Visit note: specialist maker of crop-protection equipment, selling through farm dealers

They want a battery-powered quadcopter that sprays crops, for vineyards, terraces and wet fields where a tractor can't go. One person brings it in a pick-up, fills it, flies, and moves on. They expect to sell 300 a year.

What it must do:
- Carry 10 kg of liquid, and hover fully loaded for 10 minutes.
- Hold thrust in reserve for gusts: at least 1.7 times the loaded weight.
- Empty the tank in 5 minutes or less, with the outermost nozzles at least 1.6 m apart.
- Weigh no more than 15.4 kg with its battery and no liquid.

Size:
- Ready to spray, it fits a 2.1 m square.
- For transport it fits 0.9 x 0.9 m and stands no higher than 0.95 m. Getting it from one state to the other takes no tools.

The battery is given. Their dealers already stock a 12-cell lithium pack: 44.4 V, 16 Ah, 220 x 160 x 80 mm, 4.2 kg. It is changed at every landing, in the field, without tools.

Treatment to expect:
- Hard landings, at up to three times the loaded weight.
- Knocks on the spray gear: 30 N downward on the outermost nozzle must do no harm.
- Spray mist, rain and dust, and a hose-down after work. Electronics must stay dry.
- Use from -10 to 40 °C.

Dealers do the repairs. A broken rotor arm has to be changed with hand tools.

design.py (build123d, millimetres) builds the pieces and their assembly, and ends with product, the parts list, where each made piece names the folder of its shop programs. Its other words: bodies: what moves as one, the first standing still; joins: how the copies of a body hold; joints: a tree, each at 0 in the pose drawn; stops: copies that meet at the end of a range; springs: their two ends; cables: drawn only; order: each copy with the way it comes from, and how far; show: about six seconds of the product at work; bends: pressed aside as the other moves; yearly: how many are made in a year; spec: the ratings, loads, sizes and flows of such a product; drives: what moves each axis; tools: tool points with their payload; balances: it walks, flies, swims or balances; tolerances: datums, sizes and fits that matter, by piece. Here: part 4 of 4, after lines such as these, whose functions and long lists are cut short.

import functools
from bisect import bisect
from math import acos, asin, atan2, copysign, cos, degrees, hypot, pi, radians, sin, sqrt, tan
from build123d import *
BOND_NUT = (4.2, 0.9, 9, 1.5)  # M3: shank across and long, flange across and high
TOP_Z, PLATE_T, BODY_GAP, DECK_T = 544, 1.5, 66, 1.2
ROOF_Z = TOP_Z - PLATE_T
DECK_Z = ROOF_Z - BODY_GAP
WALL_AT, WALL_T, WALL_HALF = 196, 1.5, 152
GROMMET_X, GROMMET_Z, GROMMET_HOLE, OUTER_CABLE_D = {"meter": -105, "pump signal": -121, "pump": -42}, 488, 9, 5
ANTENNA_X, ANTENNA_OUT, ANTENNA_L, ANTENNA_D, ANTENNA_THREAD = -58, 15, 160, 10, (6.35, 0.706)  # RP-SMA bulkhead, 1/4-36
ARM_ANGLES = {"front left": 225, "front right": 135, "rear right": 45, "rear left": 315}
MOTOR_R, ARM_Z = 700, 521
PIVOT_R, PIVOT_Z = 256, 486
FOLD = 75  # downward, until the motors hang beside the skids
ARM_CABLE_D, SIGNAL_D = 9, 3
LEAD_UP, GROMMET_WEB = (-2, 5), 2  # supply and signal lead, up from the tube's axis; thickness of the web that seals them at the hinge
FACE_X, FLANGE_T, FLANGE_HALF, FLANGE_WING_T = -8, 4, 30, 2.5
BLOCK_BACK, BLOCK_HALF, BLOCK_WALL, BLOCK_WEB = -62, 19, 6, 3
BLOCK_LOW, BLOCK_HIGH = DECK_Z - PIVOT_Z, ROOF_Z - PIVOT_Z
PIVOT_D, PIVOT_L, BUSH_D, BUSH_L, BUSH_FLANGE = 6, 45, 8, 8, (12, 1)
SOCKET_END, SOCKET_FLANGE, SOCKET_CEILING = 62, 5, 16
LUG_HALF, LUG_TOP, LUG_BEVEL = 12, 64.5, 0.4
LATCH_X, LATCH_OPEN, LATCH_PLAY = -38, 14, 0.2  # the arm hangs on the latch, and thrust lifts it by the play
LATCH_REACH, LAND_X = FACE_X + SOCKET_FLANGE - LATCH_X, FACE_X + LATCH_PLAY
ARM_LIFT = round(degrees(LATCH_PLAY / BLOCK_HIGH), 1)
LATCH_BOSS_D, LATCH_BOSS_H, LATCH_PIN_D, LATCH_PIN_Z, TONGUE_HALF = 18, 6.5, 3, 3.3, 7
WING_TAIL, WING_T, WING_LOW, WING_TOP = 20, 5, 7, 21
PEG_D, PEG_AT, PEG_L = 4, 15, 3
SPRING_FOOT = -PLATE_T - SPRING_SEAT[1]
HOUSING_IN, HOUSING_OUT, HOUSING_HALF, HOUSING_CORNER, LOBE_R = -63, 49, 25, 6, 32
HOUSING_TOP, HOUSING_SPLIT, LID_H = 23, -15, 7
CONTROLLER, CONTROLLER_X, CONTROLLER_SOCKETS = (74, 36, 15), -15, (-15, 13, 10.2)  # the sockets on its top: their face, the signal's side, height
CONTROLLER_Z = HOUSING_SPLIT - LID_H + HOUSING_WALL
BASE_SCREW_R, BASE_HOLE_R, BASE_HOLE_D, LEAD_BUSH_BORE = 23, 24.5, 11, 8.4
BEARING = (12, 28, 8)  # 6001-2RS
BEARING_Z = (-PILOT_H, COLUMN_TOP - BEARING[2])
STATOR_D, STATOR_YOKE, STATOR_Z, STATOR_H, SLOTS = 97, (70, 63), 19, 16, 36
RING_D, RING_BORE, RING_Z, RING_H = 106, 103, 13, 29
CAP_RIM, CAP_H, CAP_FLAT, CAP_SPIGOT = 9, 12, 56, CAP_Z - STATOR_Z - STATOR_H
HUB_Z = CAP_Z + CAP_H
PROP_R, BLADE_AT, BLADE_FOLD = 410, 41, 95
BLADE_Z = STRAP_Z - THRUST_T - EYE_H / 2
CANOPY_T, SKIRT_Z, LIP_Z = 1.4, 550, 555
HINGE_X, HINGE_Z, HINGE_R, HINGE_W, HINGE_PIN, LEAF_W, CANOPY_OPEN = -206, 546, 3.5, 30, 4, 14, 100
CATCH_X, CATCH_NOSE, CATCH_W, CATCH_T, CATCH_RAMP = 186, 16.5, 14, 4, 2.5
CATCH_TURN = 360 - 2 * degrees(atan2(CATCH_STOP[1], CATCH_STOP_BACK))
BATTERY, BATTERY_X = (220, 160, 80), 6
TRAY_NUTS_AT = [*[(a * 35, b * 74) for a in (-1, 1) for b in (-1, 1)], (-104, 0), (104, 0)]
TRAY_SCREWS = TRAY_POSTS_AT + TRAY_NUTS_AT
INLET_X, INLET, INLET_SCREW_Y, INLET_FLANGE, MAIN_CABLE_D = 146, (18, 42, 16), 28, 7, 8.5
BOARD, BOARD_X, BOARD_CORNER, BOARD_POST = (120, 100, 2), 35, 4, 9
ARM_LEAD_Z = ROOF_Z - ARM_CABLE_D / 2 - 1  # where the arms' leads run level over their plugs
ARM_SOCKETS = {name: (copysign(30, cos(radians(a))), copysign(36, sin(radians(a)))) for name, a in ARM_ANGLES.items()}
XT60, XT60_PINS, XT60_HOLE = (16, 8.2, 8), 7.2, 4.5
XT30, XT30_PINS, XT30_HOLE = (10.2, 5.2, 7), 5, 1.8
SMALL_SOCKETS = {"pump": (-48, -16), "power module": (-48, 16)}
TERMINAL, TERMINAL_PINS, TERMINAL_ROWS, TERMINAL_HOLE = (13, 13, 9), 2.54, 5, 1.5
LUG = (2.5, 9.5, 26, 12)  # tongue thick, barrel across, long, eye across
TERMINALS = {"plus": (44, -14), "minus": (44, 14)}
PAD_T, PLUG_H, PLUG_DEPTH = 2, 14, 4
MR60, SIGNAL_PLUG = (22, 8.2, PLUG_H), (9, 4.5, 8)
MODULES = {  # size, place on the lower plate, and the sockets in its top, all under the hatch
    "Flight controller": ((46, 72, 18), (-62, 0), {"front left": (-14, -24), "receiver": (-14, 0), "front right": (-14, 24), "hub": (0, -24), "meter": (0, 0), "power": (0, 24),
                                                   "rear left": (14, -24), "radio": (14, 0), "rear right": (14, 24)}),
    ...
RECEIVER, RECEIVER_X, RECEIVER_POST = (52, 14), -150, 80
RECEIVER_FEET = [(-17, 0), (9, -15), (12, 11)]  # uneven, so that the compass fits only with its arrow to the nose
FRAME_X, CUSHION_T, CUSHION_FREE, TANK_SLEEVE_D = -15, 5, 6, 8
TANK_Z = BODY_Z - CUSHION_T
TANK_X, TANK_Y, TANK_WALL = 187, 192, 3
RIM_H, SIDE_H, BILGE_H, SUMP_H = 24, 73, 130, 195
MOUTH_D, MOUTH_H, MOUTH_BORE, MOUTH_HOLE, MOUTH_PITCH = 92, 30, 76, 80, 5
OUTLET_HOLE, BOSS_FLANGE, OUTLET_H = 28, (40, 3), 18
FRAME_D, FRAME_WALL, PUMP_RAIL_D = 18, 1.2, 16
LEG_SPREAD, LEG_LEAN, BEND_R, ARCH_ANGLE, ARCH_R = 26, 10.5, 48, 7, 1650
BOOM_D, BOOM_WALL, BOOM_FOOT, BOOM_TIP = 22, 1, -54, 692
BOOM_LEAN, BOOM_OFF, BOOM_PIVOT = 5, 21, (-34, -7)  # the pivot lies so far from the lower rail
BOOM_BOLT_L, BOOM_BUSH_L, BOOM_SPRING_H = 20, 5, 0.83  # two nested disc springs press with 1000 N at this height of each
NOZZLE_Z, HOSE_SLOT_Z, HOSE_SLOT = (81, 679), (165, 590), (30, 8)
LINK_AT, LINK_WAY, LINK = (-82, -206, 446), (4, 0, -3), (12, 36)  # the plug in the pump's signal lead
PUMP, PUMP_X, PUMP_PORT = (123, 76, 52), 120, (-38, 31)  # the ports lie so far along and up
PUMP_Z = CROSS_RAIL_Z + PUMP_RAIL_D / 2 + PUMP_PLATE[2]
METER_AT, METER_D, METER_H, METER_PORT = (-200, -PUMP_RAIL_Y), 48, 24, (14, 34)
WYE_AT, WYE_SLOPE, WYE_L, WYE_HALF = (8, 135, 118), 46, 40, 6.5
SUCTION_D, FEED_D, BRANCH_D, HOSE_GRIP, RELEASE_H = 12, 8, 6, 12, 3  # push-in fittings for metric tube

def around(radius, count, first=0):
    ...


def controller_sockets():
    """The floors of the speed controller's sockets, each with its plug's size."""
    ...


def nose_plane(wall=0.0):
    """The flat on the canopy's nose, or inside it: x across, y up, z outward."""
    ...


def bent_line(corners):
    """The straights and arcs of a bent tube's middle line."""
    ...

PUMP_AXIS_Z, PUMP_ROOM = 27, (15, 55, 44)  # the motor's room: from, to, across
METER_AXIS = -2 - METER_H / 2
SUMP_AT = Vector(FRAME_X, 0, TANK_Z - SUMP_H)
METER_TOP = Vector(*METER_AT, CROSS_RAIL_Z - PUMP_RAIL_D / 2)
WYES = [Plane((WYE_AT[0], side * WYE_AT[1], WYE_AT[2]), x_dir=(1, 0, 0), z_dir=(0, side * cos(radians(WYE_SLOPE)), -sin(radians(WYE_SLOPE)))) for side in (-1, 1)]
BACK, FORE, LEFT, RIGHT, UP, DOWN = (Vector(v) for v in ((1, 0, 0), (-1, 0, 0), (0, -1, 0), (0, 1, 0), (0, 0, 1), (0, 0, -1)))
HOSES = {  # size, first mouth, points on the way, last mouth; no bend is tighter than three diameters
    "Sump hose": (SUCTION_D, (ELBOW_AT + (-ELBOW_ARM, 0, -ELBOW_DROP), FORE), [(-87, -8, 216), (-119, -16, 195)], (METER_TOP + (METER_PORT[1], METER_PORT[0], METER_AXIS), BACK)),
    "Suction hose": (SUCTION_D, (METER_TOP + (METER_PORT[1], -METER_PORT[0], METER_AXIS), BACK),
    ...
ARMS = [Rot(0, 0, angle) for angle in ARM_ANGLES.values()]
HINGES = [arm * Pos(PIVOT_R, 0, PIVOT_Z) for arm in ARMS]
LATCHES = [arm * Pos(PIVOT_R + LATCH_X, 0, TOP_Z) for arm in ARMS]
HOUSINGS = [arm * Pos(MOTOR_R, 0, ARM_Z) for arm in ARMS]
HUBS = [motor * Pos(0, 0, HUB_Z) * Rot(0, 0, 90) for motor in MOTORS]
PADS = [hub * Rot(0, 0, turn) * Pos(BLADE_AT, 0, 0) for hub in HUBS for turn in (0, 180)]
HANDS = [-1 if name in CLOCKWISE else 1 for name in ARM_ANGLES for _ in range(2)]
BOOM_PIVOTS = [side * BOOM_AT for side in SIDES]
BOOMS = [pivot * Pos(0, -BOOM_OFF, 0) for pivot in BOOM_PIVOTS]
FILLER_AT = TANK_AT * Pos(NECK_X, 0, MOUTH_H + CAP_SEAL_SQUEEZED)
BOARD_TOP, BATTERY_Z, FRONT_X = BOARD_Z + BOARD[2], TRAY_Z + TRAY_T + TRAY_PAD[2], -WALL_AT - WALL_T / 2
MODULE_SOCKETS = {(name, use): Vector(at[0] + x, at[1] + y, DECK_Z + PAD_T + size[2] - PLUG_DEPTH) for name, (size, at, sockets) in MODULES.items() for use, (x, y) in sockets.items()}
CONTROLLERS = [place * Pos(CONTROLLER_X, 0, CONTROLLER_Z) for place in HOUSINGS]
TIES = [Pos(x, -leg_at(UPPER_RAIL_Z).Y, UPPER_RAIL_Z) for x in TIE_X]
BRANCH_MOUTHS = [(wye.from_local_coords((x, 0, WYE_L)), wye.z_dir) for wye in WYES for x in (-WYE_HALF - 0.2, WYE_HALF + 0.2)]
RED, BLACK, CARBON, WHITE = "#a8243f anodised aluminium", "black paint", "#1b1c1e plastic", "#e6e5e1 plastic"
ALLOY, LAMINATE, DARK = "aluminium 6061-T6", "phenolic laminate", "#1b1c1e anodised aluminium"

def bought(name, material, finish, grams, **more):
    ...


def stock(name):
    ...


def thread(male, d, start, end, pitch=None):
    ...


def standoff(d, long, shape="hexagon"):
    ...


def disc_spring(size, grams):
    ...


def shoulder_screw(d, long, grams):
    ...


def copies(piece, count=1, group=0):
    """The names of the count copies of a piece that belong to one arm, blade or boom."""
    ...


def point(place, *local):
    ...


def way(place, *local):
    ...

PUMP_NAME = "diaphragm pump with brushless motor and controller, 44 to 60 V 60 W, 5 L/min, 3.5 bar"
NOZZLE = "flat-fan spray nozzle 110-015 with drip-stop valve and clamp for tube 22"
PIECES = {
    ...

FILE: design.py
    "Cable bush": bought("split snap bushing 14 for a hole of 20", "PA6", "black plastic", 1),
    "Latch pin": bought("grooved pin ISO 8745, 3 x 16", "stainless steel 303", "stainless steel", 0.9),  # driven in plain end first: its grooved half grips one cheek of the block
    "Blade sleeve": bought("spacer sleeve 5.2 x 8 x 8.6", "stainless steel 304", "stainless steel", 2),
    "Thrust washer": bought("thrust washer 8.2 x 20 x 0.5", "acetal (POM)", "black plastic", 0.2),
    "Filler neck": bought("spin-weld filler neck with coarse thread 92 x 5", "HDPE", WHITE, 45),
    "Outlet boss": bought("spin-weld boss G1/2", "HDPE", WHITE, 5, threads=[thread(False, 20.96, (0, 0, -BOSS_FLANGE[1]), (0, 0, TANK_WALL + 4), 1.814)]),
    "Outlet strainer": bought("tank outlet G1/2 to G1/4 with screen", "brass CW617N", "brass", 75,
        threads=[thread(True, 20.96, (0, 0, 0), (0, 0, 10), 1.814), thread(False, 13.16, (0, 0, -OUTLET_H), (0, 0, -6), 1.337)]),
    "Outlet elbow": bought("push-in swivel elbow G1/4 to tube 12", "acetal (POM)", "black plastic", 22, threads=[thread(True, 13.16, (0, 0, 0), (0, 0, 9), 1.337)]),
    "Suction elbow": bought("push-in stem elbow 12 to tube 12", "acetal (POM)", "black plastic", 20),
    "Pressure elbow": bought("push-in stem elbow 12 to tube 8", "acetal (POM)", "black plastic", 18),
    "Tee": bought("push-in tee for tube 8", "acetal (POM)", "black plastic", 11),
    "Union": bought("push-in union for tube 8", "acetal (POM)", "black plastic", 6),
    "Y fitting": bought("push-in Y, tube 8 to two of 6", "acetal (POM)", "black plastic", 9),
    **{name: {"bought": f"polyurethane hose {size} mm", "material": "TPU", "finish": "#cfc2ad plastic", "tube": size, "flexible": True} for name, (size, *_) in HOSES.items()},
    "Pump": bought(PUMP_NAME, "PA6-GF30", "black plastic", 298),
    "Pump rotor": bought(PUMP_NAME, "steel C45", "steel", 90),
    "Flow meter": bought("turbine flow meter 0.3 to 6 L/min, Hall sensor 5 V, senses an empty tank", "acetal (POM)", WHITE, 50, threads=[thread(False, 4, (0, 0, 0), (0, 0, -10.5))]),
    "Nozzle body": bought(NOZZLE, "PP", "black plastic", 28),
    "Nozzle cap": bought(NOZZLE, "PP", "#1f9a72 plastic", 9),
    "Nozzle tip": bought(NOZZLE, "acetal (POM)", "#e0743c plastic", 2),
    "Boom plug": bought("tube end plug 20", "LDPE", "black plastic", 2),
    "Shaft plug": bought("blanking plug for a hole of 8", "rubber EPDM", "black rubber", 0.4),
    "Boom clip": bought("snap-in clip for tube 22, with screw tab", "acetal (POM)", "black plastic", 1.2, flexible=True),
    "Clip post": bought("spacer sleeve 4.3 x 8 x 12", ALLOY, "aluminium", 1),
    "Cap seal": bought("closed-cell FKM foam seal 88 x 76 x 3", "foam", "black foam", 2),
    "Outlet seal": bought("flat seal 27 x 21 x 2, for G1/2", "rubber FKM", "black rubber", 0.8),
    "Cap vent": bought("duckbill vent valve for a hole of 6, opens at 5 mbar", "silicone", "white rubber", 0.3),
    "Cushion": bought("rubber washer 8.2 x 22 x 6", "rubber EPDM", "black rubber", 2.2),
    "Tank sleeve": bought("spacer sleeve 5.3 x 8 x 29", ALLOY, "aluminium", 2.2),
    "Upper rail sleeve": bought("spacer sleeve 4.5 x 7 x 18", ALLOY, BLACK, 1.1),
    "Pump rail sleeve": bought("spacer sleeve 4.5 x 7 x 16", ALLOY, BLACK, 1),
    "Pivot bolt": shoulder_screw(PIVOT_D, PIVOT_L, 14),
    "Boom bolt": shoulder_screw(PIVOT_D, BOOM_BOLT_L, 8),
    "Canopy pin": bought("grooved pin ISO 8745, 4 x 30", "stainless steel 303", "stainless steel", 3),
    "Grommet": bought("sealing grommet for cable 5, hole 9", "rubber EPDM", "black rubber", 0.4),
    "Antenna": bought("whip antenna 2.4 GHz with sealed RP-SMA bulkhead elbow", "ABS", "black plastic", 14, threads=[thread(True, ANTENNA_THREAD[0], (0, 0, 0), (0, 8, 0), ANTENNA_THREAD[1])]),
    "Antenna nut": bought("bulkhead nut 1/4-36", "brass C360", "nickel", 0.4, threads=[thread(False, ANTENNA_THREAD[0], (0, 0, 0), (0, 0, 2), ANTENNA_THREAD[1])]),
    "Lead plug": bought("sealed cable connector M8, 3 poles", "PA6", "black plastic", 6),
    "Cable tie": bought("cable tie 4.5 mm", "PA6", "grey plastic", 0.5, flexible=True),
    **dict.fromkeys(("Tank washer", "Leg washer"), bought("wide washer DIN 9021 M5", "stainless steel 304", "stainless steel", 1.5)),
    "Spacer": standoff(5, BODY_GAP),
    "Board post": standoff(3, BOARD_POST),
    "Tray post": standoff(3, BODY_GAP),
    "Catch post": standoff(4, LIP_Z - TOP_Z),
    "Catch stop": standoff(3, LIP_Z + CATCH_T - TOP_Z, "round"),
    "Receiver mast": bought("hexagon standoff M3 x 80, male and female", ALLOY, "aluminium", 5.5,
        threads=[thread(False, 3, (0, 0, 0), (0, 0, 10)), thread(True, 3, (0, 0, RECEIVER_POST), (0, 0, RECEIVER_POST + 6))]),
    "Satellite receiver": bought("satellite receiver with compass, 5 V", "ABS", "black plastic", 40, threads=[thread(False, 3, (x, y, 0), (x, y, 8)) for x, y in RECEIVER_FEET]),
    "Flight controller": bought("flight controller with gyroscopes, accelerometers and barometer, 5 V 5 W", "aluminium", "dark grey paint", 87),
    "Power module": bought("power module, 44 V to 5 V 3 A, with voltage sensing", "aluminium", "black paint", 41),
    "Bus hub": bought("CAN bus hub, 5 V", "ABS", "black plastic", 45),
    "Radio": bought("radio control and telemetry receiver 2.4 GHz, 5 V", "ABS", "black plastic", 55),
    "Foam pad": bought("double-sided damping pad 40 x 30 x 2", "foam", "black foam", 0.5),
    "Battery pad": bought("self-adhesive neoprene foam strip 16 x 120 x 4", "foam", "black foam", 1.2),
    "Lip pad": bought("self-adhesive neoprene foam strip 9 x 90 x 1", "foam", "black foam", 0.1),
    "Battery": bought("lithium polymer battery 12S 44.4 V 16 Ah 710 Wh, with protection and thermistor", "lithium polymer", "#30343c plastic", 4200),
    "Battery belt": bought("hook-and-loop band 25 mm", "webbing", "black fabric", 10, flexible=True),
    "Battery socket": bought("anti-spark power connector QS12, 250 A lasting", "PA6", "black plastic", 30,
        threads=[thread(False, 3, (0, side * INLET_SCREW_Y, 0), (0, side * INLET_SCREW_Y, -INLET_FLANGE)) for side in (-1, 1)]),
    "Battery plug": bought("anti-spark power connector QS12, 250 A lasting", "PA6", "yellow plastic", 34),
    "Battery terminal": bought("press-fit board terminal M6, 25 pins, 250 A lasting", "brass C360", "tin", 11, threads=[thread(False, 6, (0, 0, 0.5), (0, 0, TERMINAL[2]))]),
    "Cable lug": bought("crimp lug M6 for 6 AWG", "copper", "tin", 7),
    "Drive socket": bought("power connector XT60, 60 A", "PA6", "yellow plastic", 3.5),
    "Drive plug": bought("power connector XT60, 60 A", "PA6", "yellow plastic", 4),
    "Branch socket": bought("power connector XT30, 15 A", "PA6", "yellow plastic", 1),
    "Branch plug": bought("power connector XT30, 15 A", "PA6", "yellow plastic", 1.2),
    "Controller supply plug": bought("cable plug XT60, 60 A", "PA6", "yellow plastic", 4),
    "Phase plug": bought("three-pole cable plug MR60, 60 A", "PA6", "yellow plastic", 5),
    **dict.fromkeys(("Controller signal plug", "Module plug"), bought("keyed signal plug with lock, pitch 1.25", "PA6", "white plastic", 0.2)),
    "Rivet": {"bought": "RIVET 3x2", "material": "aluminium 5052-H32", "finish": "aluminium"},
    "Catch spring": disc_spring("A 8", 0.1),
    "Blade spring": disc_spring("C 16", 0.5),
    "Boom spring": disc_spring("A 12.5", 0.5),
    "Bearing spring": bought("bearing preload wave spring for a bore of 28, free height 3.6, 90 N at 2", "stainless spring steel 301", "stainless steel", 0.7),
    "Lead bush": bought("silicone cable sleeve 8.4 x 11.5 x 10.5", "silicone", "black rubber", 0.5),
    "Tray nut": bought("flanged nut M3 for gluing into carbon plate, flange 9 x 1.5", "stainless steel 303", "stainless steel", 0.7, threads=[thread(False, 3, (0, 0, -BOND_NUT[1]), (0, 0, BOND_NUT[3]))]),
    **{piece: stock(name) for name, pieces in {
        "ISO7380 M3x5": ("Board post screw, thread lock",),
        "ISO7380 M3x6": ("Board screw, thread lock", "Nose screw, nylon patch", "Tube screw, thread lock"),
        "ISO7380 M3x8": ("Hinge screw, thread lock", "Tray post screw, thread lock", "Tray screw, thread lock", "Mast screw, thread lock", "Socket screw", "Catch stop screw, thread lock"),
        "ISO7380 M3x12": ("Clamp screw, thread lock", "Ring screw, thread lock"),
        "ISO7380 M4x6": ("Catch post screw, thread lock",),
        "ISO7380 M4x8": ("Upper block screw, thread lock", "Lower block screw, thread lock"),
        "ISO7380 M4x10": ("Catch screw, thread lock", "Clip screw"),
        "ISO7380 M4x12": ("Pump screw", "Rail cap screw, thread lock"),
        "ISO7380 M4x16": ("Hub screw, thread lock",),
        "ISO7380 M4x25": ("Rail screw",),
        "ISO7380 M4x40": ("Clip arm screw",),
        "ISO7380 M5x10": ("Leg screw, thread lock", "Spacer screw, thread lock"),
        "ISO7380 M5x25": ("Blade bolt, thread lock",),
        "ISO7380 M6x10": ("Terminal screw",),
        "ISO4762 M4x10": ("Motor screw, thread lock", "Shaft screw, thread lock"),
        "ISO4762 M5x40": ("Tank bolt, thread lock",),
        "ISO10642 M3x10": ("Strap screw, thread lock",),
        "ISO10642 M3x12": ("Lid screw, thread lock",),
        "ISO10511 M4": ("Pump nut", "Rail nut", "Clip arm nut", "Clip nut"),
        "ISO7040 M5": ("Pivot nut", "Boom nut"),
        "ISO7089 M5": ("Boom washer",),
        "ISO7089 M6": ("Pivot washer",),
        "DIN137 M6": ("Terminal washer",),
    }.items() for piece in pieces},
}
for collar, fitting in {"Outlet elbow collar": "Outlet elbow", "Meter collar": "Flow meter", "Suction elbow collar": "Suction elbow", "Pressure elbow collar": "Pressure elbow",
                        "Tee collar": "Tee", "Union collar": "Union", "Y inlet collar": "Y fitting", "Y outlet collar": "Y fitting"}.items():  # a fitting is sold with its release collars
    PIECES[collar] = bought(PIECES[fitting]["bought"], "acetal (POM)", "#2848a8 plastic", 0.5)

BODIES = {"airframe": ["Lower plate-1"], "pump rotor": ["Pump rotor-1"], "filler cap": ["Filler cap-1", "Cap seal-1", "Cap vent-1"],
          "canopy": ["Canopy-1", "Canopy leaf-1", *copies("Nose screw, nylon patch", 3)], "canopy catch": ["Canopy catch-1"]}
JOINTS = [
    {"name": "pump", "type": "hinge", "on": "airframe", "moves": "pump rotor", "at": [PUMP_X, 0, PUMP_Z + PUMP_AXIS_Z], "axis": [1, 0, 0]},
    # The cap leaves its thread after two turns and a half, and is lifted the rest of the way
    {"name": "filler cap", "type": "screw", "on": "airframe", "moves": "filler cap", "at": point(FILLER_AT, 0, 0, 0),
     "axis": [0, 0, 1], "pitch": MOUTH_PITCH, "range": [0, 360 * MOUTH_H / MOUTH_PITCH], "comes_out": True},
    {"name": "canopy catch", "type": "hinge", "on": "airframe", "moves": "canopy catch", "at": [CATCH_X, 0, LIP_Z],
     "axis": [0, 0, 1], "range": [0, CATCH_TURN], "holds_by": ["Catch spring-1", "Canopy catch-1"]},
    {"name": "canopy", "type": "hinge", "on": "airframe", "moves": "canopy", "at": [HINGE_X, 0, HINGE_Z],
     "axis": [0, -1, 0], "range": [0, CANOPY_OPEN], "after": {"canopy catch": 180}, "holds_by": ["Canopy catch-1", "Canopy-1"]},
]
STOPS = [{"joint": "canopy", "at": 0, "between": ["Canopy-1", "Canopy seal-1"]}, {"joint": "canopy", "at": CANOPY_OPEN, "between": ["Canopy leaf-1", "Canopy hinge-1"]},
         *[{"joint": "canopy catch", "at": at, "between": ["Canopy catch-1", "Catch stop-1"]} for at in (0, CATCH_TURN)]]
SPRINGS = []
DRIVES = [{"joint": "pump", "by": ["Pump-1", "Pump rotor-1"], "rated": 0.13, "peak": 0.3, "speed": 21000}]
CONTROLLER_PLUGS = ("Controller supply plug", "Controller signal plug", "Phase plug")
HOSE_ENDS = {"Sump hose": ("Outlet elbow-1", "Flow meter-1"), "Suction hose": ("Flow meter-1", "Suction elbow-1"), "Pressure hose": ("Pressure elbow-1", "Tee-1"),
             "Cross hose": ("Tee-1", "Union-1"), "Left feed hose": ("Union-1", "Y fitting-1"), "Right feed hose": ("Tee-1", "Y fitting-2")}
JOINS = [
    *[[f"{rail}-{k}", f"Skid loop-{k}", "weld"] for rail in ("Upper rail", "Lower rail") for k in (1, 2)],  # TIG
    *[[f"{rail}-{j}", f"{tube}-{k}", "weld"] for rail, tube in (("Cross rail", "Skid loop"), ("Pump rail", "Cross rail")) for j in (1, 2) for k in (1, 2)],
    *[[name, "Tank-1", "weld"] for name in ("Outlet boss-1", "Filler neck-1")],  # spin welds
    *[["Tank-1", name, "overmould"] for name in copies("Tank insert", 4)],
    *[[name, f"{rail}-{k + 1}", "weld"] for rail, count in (("Upper rail", 2),
        ("Pump rail", 3)) for k in range(2) for name in copies(f"{rail} sleeve", count, k)],  # the screws clamp these, not the thin tubes
    ["Cap seal-1", "Filler cap-1", "press"], ["Cap vent-1", "Filler cap-1", "press"],
    ["Suction elbow-1", "Pump-1", "press"], ["Pressure elbow-1", "Pump-1", "press"],  # push-in ports: a collet grips and an O-ring seals
    *[[f"{hose}-1", fitting, "press"] for hose, ends in HOSE_ENDS.items() for fitting in ends],  # the same
    *[[name, "Power board-1", "solder"] for name in [*copies("Drive socket", 4), *copies("Branch socket", 2)]],
    *[[name, "Power board-1", "press"] for name in copies("Battery terminal", 2)],
    *[[plug, f"{module}-1", "press"] for plug, (module, _) in zip(copies("Module plug", len(MODULE_SOCKETS)), MODULE_SOCKETS)],  # each is pushed into its socket
    *[[name, "Top plate-1", "glue"] for name in copies("Tray nut", len(TRAY_NUTS_AT))],
    *[[name, "Battery tray-1", "glue"] for name in [*copies("Battery pad", 2), *copies("Lip pad", 4)]],
    *[[name, plate, "glue"] for name in ("Front wall-1", "Left wall-1", *copies("Plain wall", 2)) for plate in ("Top plate-1",
        "Lower plate-1")],  # polyurethane sealant, which also fills the seams at the blocks and the hinge
    *[[name, "Upper rail-1", "tie"] for name in copies("Cable tie", len(TIES))],
    *[[pad, other, "glue"] for pad, module in zip(copies("Foam pad", 4), MODULES) for other in ("Lower plate-1", f"{module}-1")],
    *[[name, held, "tie"] for name in copies("Battery belt", 2) for held in ("Battery-1", "Battery tray-1")],  # pulled tight and shut by hook and loop
    ["Canopy seal-1", "Top plate-1", "glue"], ["Canopy pin-1", "Canopy hinge-1", "press"],
    ["Battery socket-1", "Top plate-1", "glue"],  # the walls' sealant, all round its opening
]


def blade_name(k):
    return f"Propeller blade {'CW' if HANDS[k] < 0 else 'CCW'}-{HANDS[:k + 1].count(HANDS[k])}"


for k, name in enumerate(ARM_ANGLES):
    def own(*pieces):
        return [copy for piece in pieces for copy in copies(*(piece if isinstance(piece, tuple) else (piece, 1)), k)]

    arm, rotor, latch_name = f"{name} arm", f"{name} rotor", f"{name} latch"
    block_bush, socket_bush = own(("Cable bush", 2))
    BODIES[latch_name] = own("Latch")
    BODIES[arm] = own("Arm socket", "Fold buffer", "Pivot bolt", "Pivot washer", "Pivot nut", "Arm tube",
        ("Clamp screw, thread lock", 4), ("Tube screw, thread lock", 2), "Motor housing", "Housing lid", ("Lid screw, thread lock", 4),
                      "Speed controller", *CONTROLLER_PLUGS, "Lead bush", "Motor base", ("Motor screw, thread lock", 4),
                      "Stator", "Stator winding", ("Bearing outer ring", 2), "Bearing spring") + [socket_bush]
    BODIES[rotor] = own("Motor cap", "Rotor ring", "Rotor magnets", "Motor shaft", "Shaft plug", ("Bearing inner ring", 2), "Bearing spacer", "Shaft retainer", "Shaft screw, thread lock", "Blade hub",
                        ("Hub screw, thread lock", 4), "Blade strap", ("Strap screw, thread lock", 4), ("Blade sleeve", 2), ("Blade spring", 2), ("Thrust washer", 4), ("Blade bolt, thread lock", 2))
    JOINTS += [
        {"name": latch_name, "type": "hinge", "on": "airframe", "moves": latch_name, "at": point(LATCHES[k], 0, 0, LATCH_PIN_Z), "axis": way(LATCHES[k], 0, -1, 0), "range": [0, LATCH_OPEN]},
        {"name": f"{name} fold", "type": "hinge", "on": "airframe", "moves": arm, "at": point(HINGES[k], 0, 0, 0),
         "axis": way(HINGES[k], 0, 1, 0), "range": [-ARM_LIFT, FOLD], "after": {latch_name: LATCH_OPEN}, "holds_by": own("Latch", "Arm socket")},
        {"name": rotor, "type": "hinge", "on": arm, "moves": rotor, "at": point(HUBS[k], 0, 0, 0), "axis": [0, 0, HANDS[2 * k]]},
    ]
    SPRINGS.append({"copy": f"Latch spring-{k + 1}", "from": ["airframe", point(LATCHES[k], -PEG_AT, 0, SPRING_FOOT)], "to": [latch_name, point(LATCHES[k], -PEG_AT, 0, WING_LOW)]})
    STOPS += [{"joint": latch_name, "at": at, "between": own("Latch", "Hinge block")} for at in (0, LATCH_OPEN)]
    STOPS += [{"joint": f"{name} fold", "at": at, "between": own(piece, "Hinge block")} for at, piece in ((-ARM_LIFT, "Arm socket"), (FOLD, "Fold buffer"))]
    DRIVES.append({"joint": rotor, "by": own("Stator", "Rotor magnets"), "rated": 3, "peak": 5, "speed": 4400 * 6})  # direct drive: 4400 rpm without blades, 3600 at peak torque
    for j in (2 * k, 2 * k + 1):
        blade = f"{name} blade {j % 2 + 1}"
        BODIES[blade] = [blade_name(j)]
        JOINTS.append({"name": blade, "type": "hinge", "on": rotor, "moves": blade, "at": point(PADS[j], 0, 0, BLADE_Z),
            "axis": [0, 0, 1], "range": [-BLADE_FOLD, BLADE_FOLD], "holds_by": [f"Thrust washer-{2 * j + 1}", blade_name(j)]})
        STOPS += [{"joint": blade, "at": at, "between": [blade_name(j), *own("Blade hub")]} for at in (-BLADE_FOLD, BLADE_FOLD)]
    JOINS += [[*own("Arm tube", "Arm socket"), "clamp"], [*own("Arm tube", "Motor housing"), "clamp"], [*own("Latch pin", "Hinge block"), "press"], [*own("Fold buffer", "Arm socket"), "glue"],
              [block_bush, *own("Hinge block"), "press"], [socket_bush, *own("Arm socket"), "press"], *[[*own(plug, "Speed controller"), "press"] for plug in CONTROLLER_PLUGS],
              [*own("Speed controller", "Housing lid"), "glue"],  # thermal adhesive
              [*own("Lead bush", "Motor base"), "press"], [*own("Stator", "Motor base"), "glue"],
              [*own("Rotor magnets", "Rotor ring"), "glue"], [*own("Rotor ring", "Motor cap"), "press"], [*own("Motor shaft", "Motor cap"), "press"],  # the ring with retaining compound as well
              [*own("Shaft plug", "Motor shaft"), "press"], *[[copy, *own("Hinge block"), "press"] for copy in own(("Pivot bush", 2))],
              [own(("Bearing outer ring", 2))[0], *own("Motor base"), "press"]]

for k, name in enumerate(("left boom", "right boom")):
    n, level = k + 1, 90 + BOOM_LEAN
    BODIES[name] = [f"Boom tube-{n}", f"Boom plug-{n}", f"Pivot ring-{n}", f"Foot ring-{n}",
        *[copy for piece in ("Friction bush", "Ring screw, thread lock", "Nozzle body", "Nozzle cap", "Nozzle tip") for copy in copies(piece, 2, k)]]
    JOINTS.append({"name": name, "type": "hinge", "on": "airframe", "moves": name, "at": point(BOOM_PIVOTS[k], 0, 0, 0),
        "axis": way(BOOM_PIVOTS[k], 1, 0, 0), "range": [0, level], "holds_by": [f"Friction bush-{2 * n}", f"Boom bracket-{n}"]})
    STOPS += [{"joint": name, "at": 0, "between": [f"Boom tube-{n}", f"Boom clip-{n}"]}, {"joint": name, "at": level, "between": [f"Foot ring-{n}", f"Boom bracket-{n}"]}]
    JOINS += [[f"Boom bracket-{n}", f"Lower rail-{n}", "clamp"], [f"Rail cap-{n}", f"Lower rail-{n}", "clamp"], [f"Boom plug-{n}", f"Boom tube-{n}", "press"],
              *[[copy, f"Pivot ring-{n}", "press"] for copy in copies("Friction bush", 2, k)],
              *[[copy, f"Boom tube-{n}", "clamp"] for copy in (f"Pivot ring-{n}", f"Foot ring-{n}", *copies("Nozzle body", 2, k))]]


def lead(d, finish, *stations):
    """A cable through its stations: body, point and way."""
    return {"d": d, "finish": finish, "through": [[body, list(Vector(at)), list(Vector(along).normalized())] for body, at, along in stations]}


def fixed(*stations):
    return [("airframe", at, along) for at, along in stations]


def carried(body, place, *stations):
    return [(body, point(place, *at), way(place, *along)) for at, along in stations]


def bends(d, *corners):
    """The stations of a cable that runs straight from corner to corner, and turns at each on three diameters."""
    edges = bent_line([(Vector(corner), 3 * d + 0.2) for corner in corners])
    return [(edges[0] @ 0, edges[0] % 0), *[(edge @ 1, edge % 1) for edge in edges]]


def plugged(module, use, z):
    """The back of a module's plug, and the corner above it."""
    at = MODULE_SOCKETS[module, use]
    return [at + UP * SIGNAL_PLUG[2], Vector(at.X, at.Y, z)]


# Supply and signals
# 44.4 V rail: the 12S 16 Ah battery, 79 A in a loaded hover and 210 A at full thrust, through the 250 A anti-spark plug (the isolator), 6 AWG leads and 250 A terminals to the power board.
#   Four XT60 sockets, 52 A peak each, feed the speed controllers through sheathed pairs of 12 AWG in the arms; the controllers limit that current. Three phase leads with an MR60 plug go on to each stator.
#   An XT30 socket behind a 5 A fuse feeds the pump (1.4 A); another behind a 2 A fuse feeds the power module.
# 5 V rail: the power module, 3 A, feeds the flight controller, and through it the bus hub, radio, satellite receiver and flow meter.
# The flight controller gives each speed controller a pulse signal through its arm; the pump takes its signal from the bus hub, and the flow meter plugs into the flight controller.
# There are no brakes or encoders. The stop button is on the remote: it disarms the controllers, which also stop when their signal fails.
# The flight controller holds the limits of 10 m (40 m on terraces), 6 m/s and the field's boundary, and stops the other rotors when one fails.
CABLES, FLIGHT = [], "Flight controller"
for k, name in enumerate(ARM_ANGLES):
    arm, (x, y), fore = ARMS[k], ARM_SOCKETS[name], "front" in name
    x, side, plugs = BOARD_X + x, copysign(1, y), controller_sockets()

    def arm_lead(d, finish, up, use, *corners):
        """From its bow of slack in the body, which the arm draws out when it folds, through hinge and tube to its plug."""
        (floor, size), z = plugs[use], ARM_Z + up
        inside = bends(d, *corners, point(arm, 150, 0, z), point(arm, PIVOT_R + BLOCK_BACK - 2, 0, z))
        return lead(d, finish, *fixed(*inside), *carried("airframe", arm, ((PIVOT_R + FACE_X, 0, z), BACK)),
                    *carried(f"{name} arm", arm, ((PIVOT_R + FACE_X + SOCKET_FLANGE, 0, z), BACK), ((MOTOR_R + HOUSING_IN - 2 * d, 0, z), BACK)),
                    *carried(f"{name} arm", CONTROLLERS[k], (floor.from_local_coords((0, 0, size[2])), -floor.z_dir)))

    bow = [(x, side * 150, ARM_LEAD_Z), (-62, side * 150, 526)] if fore else [(25, side * 150, ARM_LEAD_Z), (70, side * 145, 526)]
    CABLES.append(arm_lead(ARM_CABLE_D, "black rubber", LEAD_UP[0], "supply", (x, y, BOARD_TOP + XT60[2] + PLUG_H), (x, y, ARM_LEAD_Z), *bow))
    bow = [(-52, side * 90, 510), (-48, side * 140, 508), (-72, side * 140, 510)] if fore else [(-25, side * 105, 512), (40, side * 158, 510), (80, side * 135, 510)]
    CABLES.append(arm_lead(SIGNAL_D, "white rubber", LEAD_UP[1], "signal", *plugged(FLIGHT, name, 513), *bow))
    # The phase leads are long enough to be plugged in while the lid hangs 35 below the housing.
    end = plugs["phases"][0].from_local_coords((0, 0, PLUG_H)) + (CONTROLLER_X, 0, CONTROLLER_Z)
    for (dx, dy), pin, colour in zip(around(2.2, 3), (0, 6, -6), ("red rubber", "yellow rubber", "blue rubber")):
        corners = [(dx - BASE_HOLE_R, dy, HOUSING_TOP + STATOR_Z - 2), (dx - BASE_HOLE_R, dy, 9), (end.X + 11, pin, 9), end + (11, pin, 0), end + (0, pin, 0)]
        CABLES.append(lead(3.4, colour, *carried(f"{name} arm", HOUSINGS[k], *bends(3.4, *corners))))
for colour, (x, y) in zip(("red rubber", "black rubber"), TERMINALS.values()):
    top, low = BATTERY_Z + 58, BOARD_TOP + TERMINAL[2] + LUG[1] / 2
    CABLES += [lead(MAIN_CABLE_D, colour, *fixed(*bends(MAIN_CABLE_D, (BATTERY_X + BATTERY[0] / 2, y, top), (INLET_X, y, top), (INLET_X, y, ROOF_Z + INLET[2] / 2 + 2 * PLUG_H)))),
               lead(MAIN_CABLE_D, colour, *fixed(*bends(MAIN_CABLE_D, (INLET_X, y, ROOF_Z - INLET[2] / 2), (INLET_X, y, low), (BOARD_X + x + LUG[2], y, low))))]
BRANCHES = {use: [Vector(BOARD_X + x, y, z) for z in (BOARD_TOP + XT30[2] + PLUG_H, 526)] for use, (x, y) in SMALL_SOCKETS.items()}
RAIL_TOP, LINK_HALF = TIES[0].position + UP * (FRAME_D + OUTER_CABLE_D) / 2, Vector(LINK_WAY).normalized() * LINK[1] / 2


def out_of_wall(use, *corners):
    """A lead that leaves through its grommet, from its last corner inside."""
    x = GROMMET_X[use]
    return [*corners, (x, 35 - WALL_AT, GROMMET_Z), (x, -WALL_AT - 20, GROMMET_Z)]


def to_pump(off):
    """Down the tank's side, forward under the cable tie, and round under the tank to the pump."""
    y, z = RAIL_TOP.Y + off, RAIL_TOP.Z - 0.3
    return [(-45, -201 + off, 400), (-45, y, z), (-120 - off, y, z), (-120 - off, y + 27, z - 1), (-90, -122 + off, 298 + off),
        (60, -92, 280 + off), (PUMP_X + 35 + 2 * off, -60, PUMP_Z + PUMP_AXIS_Z), (PUMP_X + 35 + 2 * off, -24, PUMP_Z + PUMP_AXIS_Z)]


def module_side(name, side):
    """Where a lead that is fast to a module leaves it."""
    size, at, _ = MODULES[name]
    return Vector(*at, DECK_Z + PAD_T + size[2] / 2) + Vector(*(s * v / 2 for s, v in zip(size, side)))


METER_LEAD = METER_TOP + Vector(-1, -1).normalized() * (METER_D / 2 - 2) + (0, 0, METER_AXIS)
CABLES += [lead(d, finish, *fixed(*bends(d, *corners))) for d, finish, corners in (
    (OUTER_CABLE_D, "black rubber", [*out_of_wall("pump", *BRANCHES["pump"], (-20, -75, 520), (GROMMET_X["pump"], -120, 505)), *to_pump(-2.6)]),  # two cores
    (OUTER_CABLE_D, "black rubber", [*out_of_wall("pump signal", *plugged("Bus hub", "pump", 518), (-100, -125, 503)),
        Vector(LINK_AT) - 1.5 * LINK_HALF, Vector(LINK_AT) + 2.4 * LINK_HALF, *to_pump(2.6)]),
    (OUTER_CABLE_D, "black rubber", [*out_of_wall("meter", *plugged(FLIGHT, "meter", 522), (-72, -100, 520)), (-100, -201, 415),
        (-124, RAIL_TOP.Y, RAIL_TOP.Z), (-161, RAIL_TOP.Y, RAIL_TOP.Z), (-161, RAIL_TOP.Y + 29, RAIL_TOP.Z - 1), (-178, -132, 285),
                                     (-205, -168, 200), (-232, -128, 136), METER_LEAD - (30, 30, 15), METER_LEAD]),
    (4.5, "black rubber", [*BRANCHES["power module"], (-8, 66, 515), (-8, 66, module_side("Power module", BACK).Z), module_side("Power module", BACK)]),  # two cores
    *[(SIGNAL_D, "grey rubber", [*plugged(*start, z), *plugged(FLIGHT, use, z)[::-1]]) for start, use,
        z in ((("Power module", "out"), "power", 513), (("Bus hub", "in"), "hub", 513), (("Radio", "out"), "radio", 517))],
    (OUTER_CABLE_D, "grey rubber", [(RECEIVER_X, 0, TOP_Z + RECEIVER_POST), (RECEIVER_X, 0, 521), *plugged(FLIGHT, "receiver", 521)[::-1]]),
    (2, "black rubber", [module_side("Radio", LEFT), module_side("Radio", LEFT) + LEFT * 20, (ANTENNA_X, 35 - WALL_AT, GROMMET_Z), (ANTENNA_X, FRONT_X + 8, GROMMET_Z)]),  # coaxial
)]
NOZZLE_LOOPS = [  # from the boom's axis: up the tube, out of its slot and round into the nozzle
    (3.5, [(3.5, HOSE_SLOT_Z[0] - 13), (20, HOSE_SLOT_Z[0] + 7), (50, HOSE_SLOT_Z[0] + 7), (50, NOZZLE_Z[0]), (15, NOZZLE_Z[0])]),
    (-3.5, [(-3.5, HOSE_SLOT_Z[1] - 17), (47, NOZZLE_Z[1] - 40), (47, NOZZLE_Z[1]), (15, NOZZLE_Z[1])]),
]
for k, (mouth, out) in enumerate(BRANCH_MOUTHS):
    (inboard, loop_way), side = NOZZLE_LOOPS[k % 2], copysign(1, mouth.Y)
    sag = ((mouth.X - 10, side * 232, 38 + inboard), (-0.25, side, -0.1))
    inside = bends(BRANCH_D, *[(0, y, z) for y, z in [(inboard, BOOM_FOOT + 2), *loop_way]])
    CABLES.append(lead(BRANCH_D, "#cfc2ad plastic", *fixed((mouth - out * HOSE_GRIP, out), (mouth + out * 6, out), sag), *carried(("left boom", "right boom")[k // 2], BOOMS[k // 2], *inside)))


def put(names, along=UP, travel=30):
    return {"put": [names] if isinstance(names, str) else names, "from": list(along), "travel": travel}


def led(name, *moves):
    return {"put": [name], "path": [list(move) for move in moves]}


def built(name, steps, along=UP, travel=100):
    """A group that is put together aside, and then goes in as one."""
    return [{"group": name, "steps": steps}, put(f"@{name}", along, travel)]


def first(name):
    return {"put": [name]}


def hose(name):
    return {"put": [f"{name}-1"], "in_place": "threaded"}


def frame_side(k):
    n, out = k + 1, (LEFT, RIGHT)[k]
    down = Vector(0, out.Y * sin(radians(LEG_LEAN)), -cos(radians(LEG_LEAN)))
    return built(f"frame side {n}", [first(f"Skid loop-{n}"), *[led(f"{rail}-{n}", down * 25, out * 40) for rail in ("Upper rail", "Lower rail")]], out, 40)


def arm_order(k):
    def own(piece, count=1):
        return copies(piece, count, k)

    out, across = (Vector(way(ARMS[k], *v)) for v in (BACK, RIGHT))
    lower, upper = zip(own("Bearing outer ring", 2), own("Bearing inner ring", 2))
    socket = built(f"socket {k + 1}", [first(*own("Arm socket")), put(own("Cable bush", 2)[1], out, 80), put(own("Fold buffer"), DOWN)], -out, 80)
    washers = own("Thrust washer", 4)
    bell = built(f"bell {k + 1}", [first(*own("Motor cap")), put(own("Motor shaft"), UP, 70), put(own("Shaft plug")), put(own("Rotor ring"), DOWN, 70), put(own("Rotor magnets"), DOWN, 70)], UP, 70)
    motor = built(f"motor {k + 1}", [first(*own("Motor base")), put(list(lower), DOWN), put(own("Bearing spacer"), UP, 50),
        put(own("Bearing spring")), put(list(upper)), put(own("Stator") + own("Stator winding"), UP, 40), *bell,
                                     put(own("Shaft retainer"), DOWN), put(own("Shaft screw, thread lock"), DOWN)], UP, 30)
    steps = [first(*own("Motor housing")), *motor, put(own("Motor screw, thread lock", 4), DOWN, 50), put(own("Lead bush"), DOWN, 50),
             *built(f"controller {k + 1}", [first(*own("Housing lid")), put(own("Speed controller")), put(own("Controller supply plug") + own("Controller signal plug"), -out, 10),
                 put(own("Phase plug"), out, 5)], DOWN, 40), put(own("Lid screw, thread lock", 4), DOWN),
             put(own("Arm tube"), -out, 70), *socket, put(own("Tube screw, thread lock", 2)), put(own("Clamp screw, thread lock", 4)),
             put(own("Blade hub")), put(own("Hub screw, thread lock", 4)), put(own("Blade sleeve", 2)),
             put(own("Blade spring", 2)), put(washers[::2]), put([blade_name(2 * k), blade_name(2 * k + 1)]), put(washers[1::2]),
             put(own("Blade strap")), put(own("Strap screw, thread lock", 4)), put(own("Blade bolt, thread lock", 2), UP, 40)]
    return [{"group": f"arm {k + 1}", "steps": steps}, put(f"@arm {k + 1}", out, 60), put(own("Pivot bolt"), -across, 60), put(own("Pivot washer"), across, 15), put(own("Pivot nut"), across, 15),
            put(own("Latch spring")), put(own("Latch")), put(own("Latch pin"), across, 25)]

def boom_order(k):
    n, (along, out, fore) = k + 1, (Vector(way(BOOMS[k], *v)) for v in (UP, LEFT, FORE))
    low, high = ([f"Nozzle {part}-{2 * k + j}" for part in ("body", "cap", "tip")] for j in (1, 2))
    ring = built(f"ring {n}", [first(f"Pivot ring-{n}"), put(f"Friction bush-{2 * n - 1}", fore, 15), put(f"Friction bush-{2 * n}", -fore, 15)], -along, 70)
    steps = [first(f"Boom tube-{n}"), put(low, -along, 170), put(high, along, 40), put(f"Boom plug-{n}", along),
        *ring, put(f"Foot ring-{n}", -along), put(copies("Ring screw, thread lock", 2, k), fore)]
    return [put(f"Boom bracket-{n}", DOWN), put(f"Rail cap-{n}"), put(copies("Rail cap screw, thread lock", 4, k)), *built(f"boom {n}", steps, out, 40),
            put(f"Boom bolt-{n}", fore, 40), *[put(name, -fore, 15) for name in (*copies("Boom spring", 2, k), f"Boom washer-{n}", f"Boom nut-{n}")]]


def clip_order(k):
    along = Vector(way(BOOMS[k], *UP))
    return [put(copies("Upper rail sleeve", 2, k), along), put(copies("Clip post", 2, k), along),
        put(f"Clip arm-{k + 1}", along), put(copies("Clip arm screw", 2, k), along, 50), put(copies("Clip arm nut", 2, k), -along, 15),
            put(f"Boom clip-{k + 1}", along), put(f"Clip screw-{k + 1}", along), put(f"Clip nut-{k + 1}", -along, 15)]


def corner_order(k):
    (out, across), (left, right) = (Vector(way(ARMS[k], *v)) for v in (BACK, RIGHT)), copies("Pivot bush", 2, k)
    steps = [first(f"Hinge block-{k + 1}"), put(left, -across, 15), put(right, across, 15), put(f"Hinge grommet-{k + 1}", out, 15), put(f"Cable bush-{2 * k + 1}", -out, 15)]
    return [*built(f"block {k + 1}", steps, DOWN, 30), put(copies("Upper block screw, thread lock", 4, k))]


DECK_STEPS = [
    first("Lower plate-1"), put(copies("Board post", 4)), put(copies("Board post screw, thread lock", 4), DOWN),
    *built("power board", [first("Power board-1"), put([*copies("Drive socket", 4), *copies("Branch socket", 2), *copies("Battery terminal", 2)]),
        put([*copies("Drive plug", 4), *copies("Branch plug", 2)])]),
    put(copies("Board screw, thread lock", 4)), *[put(copies(piece, 2)) for piece in ("Cable lug", "Terminal washer", "Terminal screw")],
    put(copies("Foam pad", 4)), put([f"{name}-1" for name in MODULES]),
    put(copies("Tray post", 4)), put(copies("Tray post screw, thread lock", 4), DOWN)]
BODY_STEPS = [
    first("Top plate-1"), put(copies("Tray nut", len(TRAY_NUTS_AT)), DOWN), put("Grommet-4"), *[step for k in range(4) for step in corner_order(k)],
    put(copies("Spacer", 8), DOWN), put(copies("Spacer screw, thread lock", 8)),
    *built("receiver", [first("Satellite receiver-1"), put(copies("Receiver mast", 3), DOWN)]),
    put(copies("Mast screw, thread lock", 3), DOWN), put("Battery socket-1", DOWN), put(copies("Socket screw", 2)),
    put(["Catch post-1", "Catch stop-1"]), put(["Catch post screw, thread lock-1", "Catch stop screw, thread lock-1"], DOWN),
    *built("front wall", [first("Front wall-1"), put("Rating plate-1", FORE), put(copies("Rivet", 4), FORE), put("Canopy hinge-1"), put(copies("Hinge screw, thread lock", 2), FORE)], DOWN, 80),
    *built("left wall", [first("Left wall-1"), put(copies("Grommet", 3), LEFT), put("Antenna-1", LEFT), put("Antenna nut-1", RIGHT)], DOWN, 80), put(copies("Plain wall", 2), DOWN, 80),
    *built("deck", DECK_STEPS, DOWN, 80), put(copies("Lower block screw, thread lock", 16), DOWN)]
TANK_STEPS = [
    {"put": ["Tank-1", *copies("Tank insert", 4)]}, put("Filler neck-1"), put("Outlet boss-1", DOWN),
    put("Outlet seal-1", DOWN), put("Outlet strainer-1", DOWN, 50), put(["Outlet elbow-1", "Outlet elbow collar-1"], DOWN),
    put(copies("Cushion", 8)), *built("body", BODY_STEPS, UP, 60), put(copies("Tank sleeve", 8), DOWN, 230),
    put(copies("Tank washer", 8), DOWN, 230), put(copies("Tank bolt, thread lock", 8), DOWN, 260)]
ORDER = [
    first("Cross rail-1"), put(copies("Pump rail", 2), FORE), put("Cross rail-2", FORE), put(copies("Pump rail sleeve", 6)), *frame_side(0), *frame_side(1), *clip_order(0), *clip_order(1),
    *built("pump", [first("Pump plate-1"), put(["Pump-1", "Pump rotor-1"]), put(copies("Pump screw", 4)), put(copies("Pump nut", 4), DOWN)]),
    put(["Flow meter-1", *copies("Meter collar", 2)], DOWN), put(copies("Rail screw", 5), UP, 40), put(copies("Rail nut", 4), DOWN),
    put(["Suction elbow-1", "Suction elbow collar-1"], LEFT, 20), put(["Pressure elbow-1", "Pressure elbow collar-1"], RIGHT, 20),
    *built("tank and body", TANK_STEPS, UP, 260), *[put(copies(piece, 4, k), out) for k, out in enumerate((LEFT, RIGHT)) for piece in ("Leg washer", "Leg screw, thread lock")],
    put("Lead plug-1", LEFT), {"put": copies("Cable tie", len(TIES)), "in_place": "tied"},
    hose("Sump hose"), hose("Suction hose"), hose("Pressure hose"), put(["Tee-1", *copies("Tee collar", 3)], BACK, 20),
    hose("Cross hose"), put(["Union-1", *copies("Union collar", 2)], LEFT, 20), hose("Left feed hose"), hose("Right feed hose"),
    *[put([f"Y fitting-{k + 1}", f"Y inlet collar-{k + 1}", *copies("Y outlet collar", 2, k)], wye.z_dir, 20) for k, wye in enumerate(WYES)],
    *[step for k in range(4) for step in arm_order(k)], *boom_order(0), *boom_order(1),
    put(copies("Module plug", len(MODULE_SOCKETS)), UP, 60), put("Hatch gasket-1"), put("Battery tray-1"),
    put(copies("Tray screw, thread lock", len(TRAY_SCREWS))), put(copies("Battery pad", 2) + copies("Lip pad", 4)),
    put("Battery-1"), {"put": copies("Battery belt", 2), "in_place": "tied"}, put("Battery plug-1"), put("Canopy seal-1", UP, 120),
    *built("canopy", [first("Canopy-1"), put("Canopy leaf-1", -nose_plane().z_dir + DOWN * 0.2), put(copies("Nose screw, nylon patch", 3), nose_plane().z_dir)], UP, 150),
    put("Canopy pin-1", LEFT, 35),
    put("Canopy catch-1"), put("Catch spring-1"), put("Catch spring-2"), put("Catch screw, thread lock-1"),
    {"group": "filler cap", "steps": [first("Filler cap-1"), put("Cap seal-1", DOWN, 40), put("Cap vent-1")]},
    {**put("@filler cap", UP, MOUTH_H + MOUTH_PITCH), "lead": MOUTH_PITCH, "at": point(FILLER_AT, 0, 0, 0)},
]

FOLDS, ROTORS = ([f"{name} {what}" for name in ARM_ANGLES] for what in ("fold", "rotor"))
STOWED = {f"{name} {what}": angle for name in ARM_ANGLES for what, angle in (("latch", LATCH_OPEN), ("blade 1", 80), ("blade 2", -80))}
product = {
    "name": "Agricultural spraying quadcopter drone",
    "yearly": 300,
    "pieces": PIECES,
    "bodies": BODIES,
    "joins": JOINS,
    "joints": JOINTS,
    "stops": STOPS,
    "springs": SPRINGS,
    "bends": [[f"Boom clip-{n}", f"Boom tube-{n}"] for n in (1, 2)],
    "drives": DRIVES,
    "tools": [{"on": "Tank-1", "at": [FRAME_X, 0, TANK_Z - BILGE_H], "payload_kg": 10}],
    "balances": True,
    "tolerances": {  # the press fits, and the three sizes that leave the latch its play
        "Motor shaft": {"features": [{"at": [BEARING[0] / 2, 0, -CAP_H / 2], "size": "js6"}, {"at": [BEARING[0] / 2, 0, BEARING_Z[1] - HUB_Z], "size": "h6"}]},
        "Motor cap": {"features": [{"at": [0, 0, CAP_H / 2], "size": "H6"}, {"at": [RING_BORE / 2, 0, -CAP_SPIGOT / 2], "size": "js6"}]},
        "Rotor ring": {"features": [{"at": [RING_BORE / 2, 0, RING_H - CAP_SPIGOT / 2], "size": "JS7"}]},
        "Motor base": {"features": [{"at": [BEARING[1] / 2, 0, z + BEARING[2] / 2], "size": size} for z, size in zip(BEARING_Z, ("JS7", "H7"))]},
        "Hinge block": {"datums": [[FACE_X, 0, BLOCK_HIGH - 3]], "features": [{"at": [LATCH_X, LATCH_BOSS_D / 3, BLOCK_HIGH + PLATE_T + LATCH_PIN_Z], "d": LATCH_PIN_D, "position": 0.1}]},
        "Arm socket": {"datums": [[LAND_X, 0, LUG_TOP - 10]], "features": [{"at": [FACE_X + SOCKET_FLANGE, 0, LUG_TOP - 5], "place": 0.05}]},
        "Latch": {"datums": [[LATCH_REACH, 0, LATCH_PIN_Z]], "features": [{"at": [0, 0, LATCH_PIN_Z], "d": LATCH_PIN_D + 0.1, "position": 0.1}]},
    },
    "cables": CABLES,
    "order": ORDER,
    "show": [
        {"move": STOWED, "seconds": 0.6},
        {"move": dict.fromkeys(FOLDS, FOLD), "seconds": 0.9},
        {"move": dict.fromkeys(FOLDS, 0), "seconds": 0.9},
        {"move": dict.fromkeys(STOWED, 0), "seconds": 0.6},
        {"move": {"left boom": 90 + BOOM_LEAN, "right boom": 90 + BOOM_LEAN}, "seconds": 1},
        {"move": {**dict.fromkeys(ROTORS, 1800), "pump": 1800}, "seconds": 2.5, "steady": True},
    ],
    "spec": {
        "grams": 15400,
        "volts": 44.4, "watts": 3500, "run_hours": 0.17, "use": "outdoor", "rpm": 2700,  # in a loaded hover
        "loads": [{"on": "Tank-1", "newtons": 98, "way": [0, 0, -1], "at": [FRAME_X, 0, TANK_Z - BILGE_H]},
            {"on": "Blade hub-1", "newtons": 130, "way": [0, 0, 1], "at": point(HUBS[0], 0, 0, 0)}],  # the rated 10 kg of liquid; one rotor's full thrust
        "flows": [{"of": "water", "bar": 3.5, "in": list(SUMP_AT), "out": list(WYES[0].from_local_coords((WYE_HALF, 0, WYE_L - HOSE_GRIP - 1))), "bore": 2.5}],
    },
}
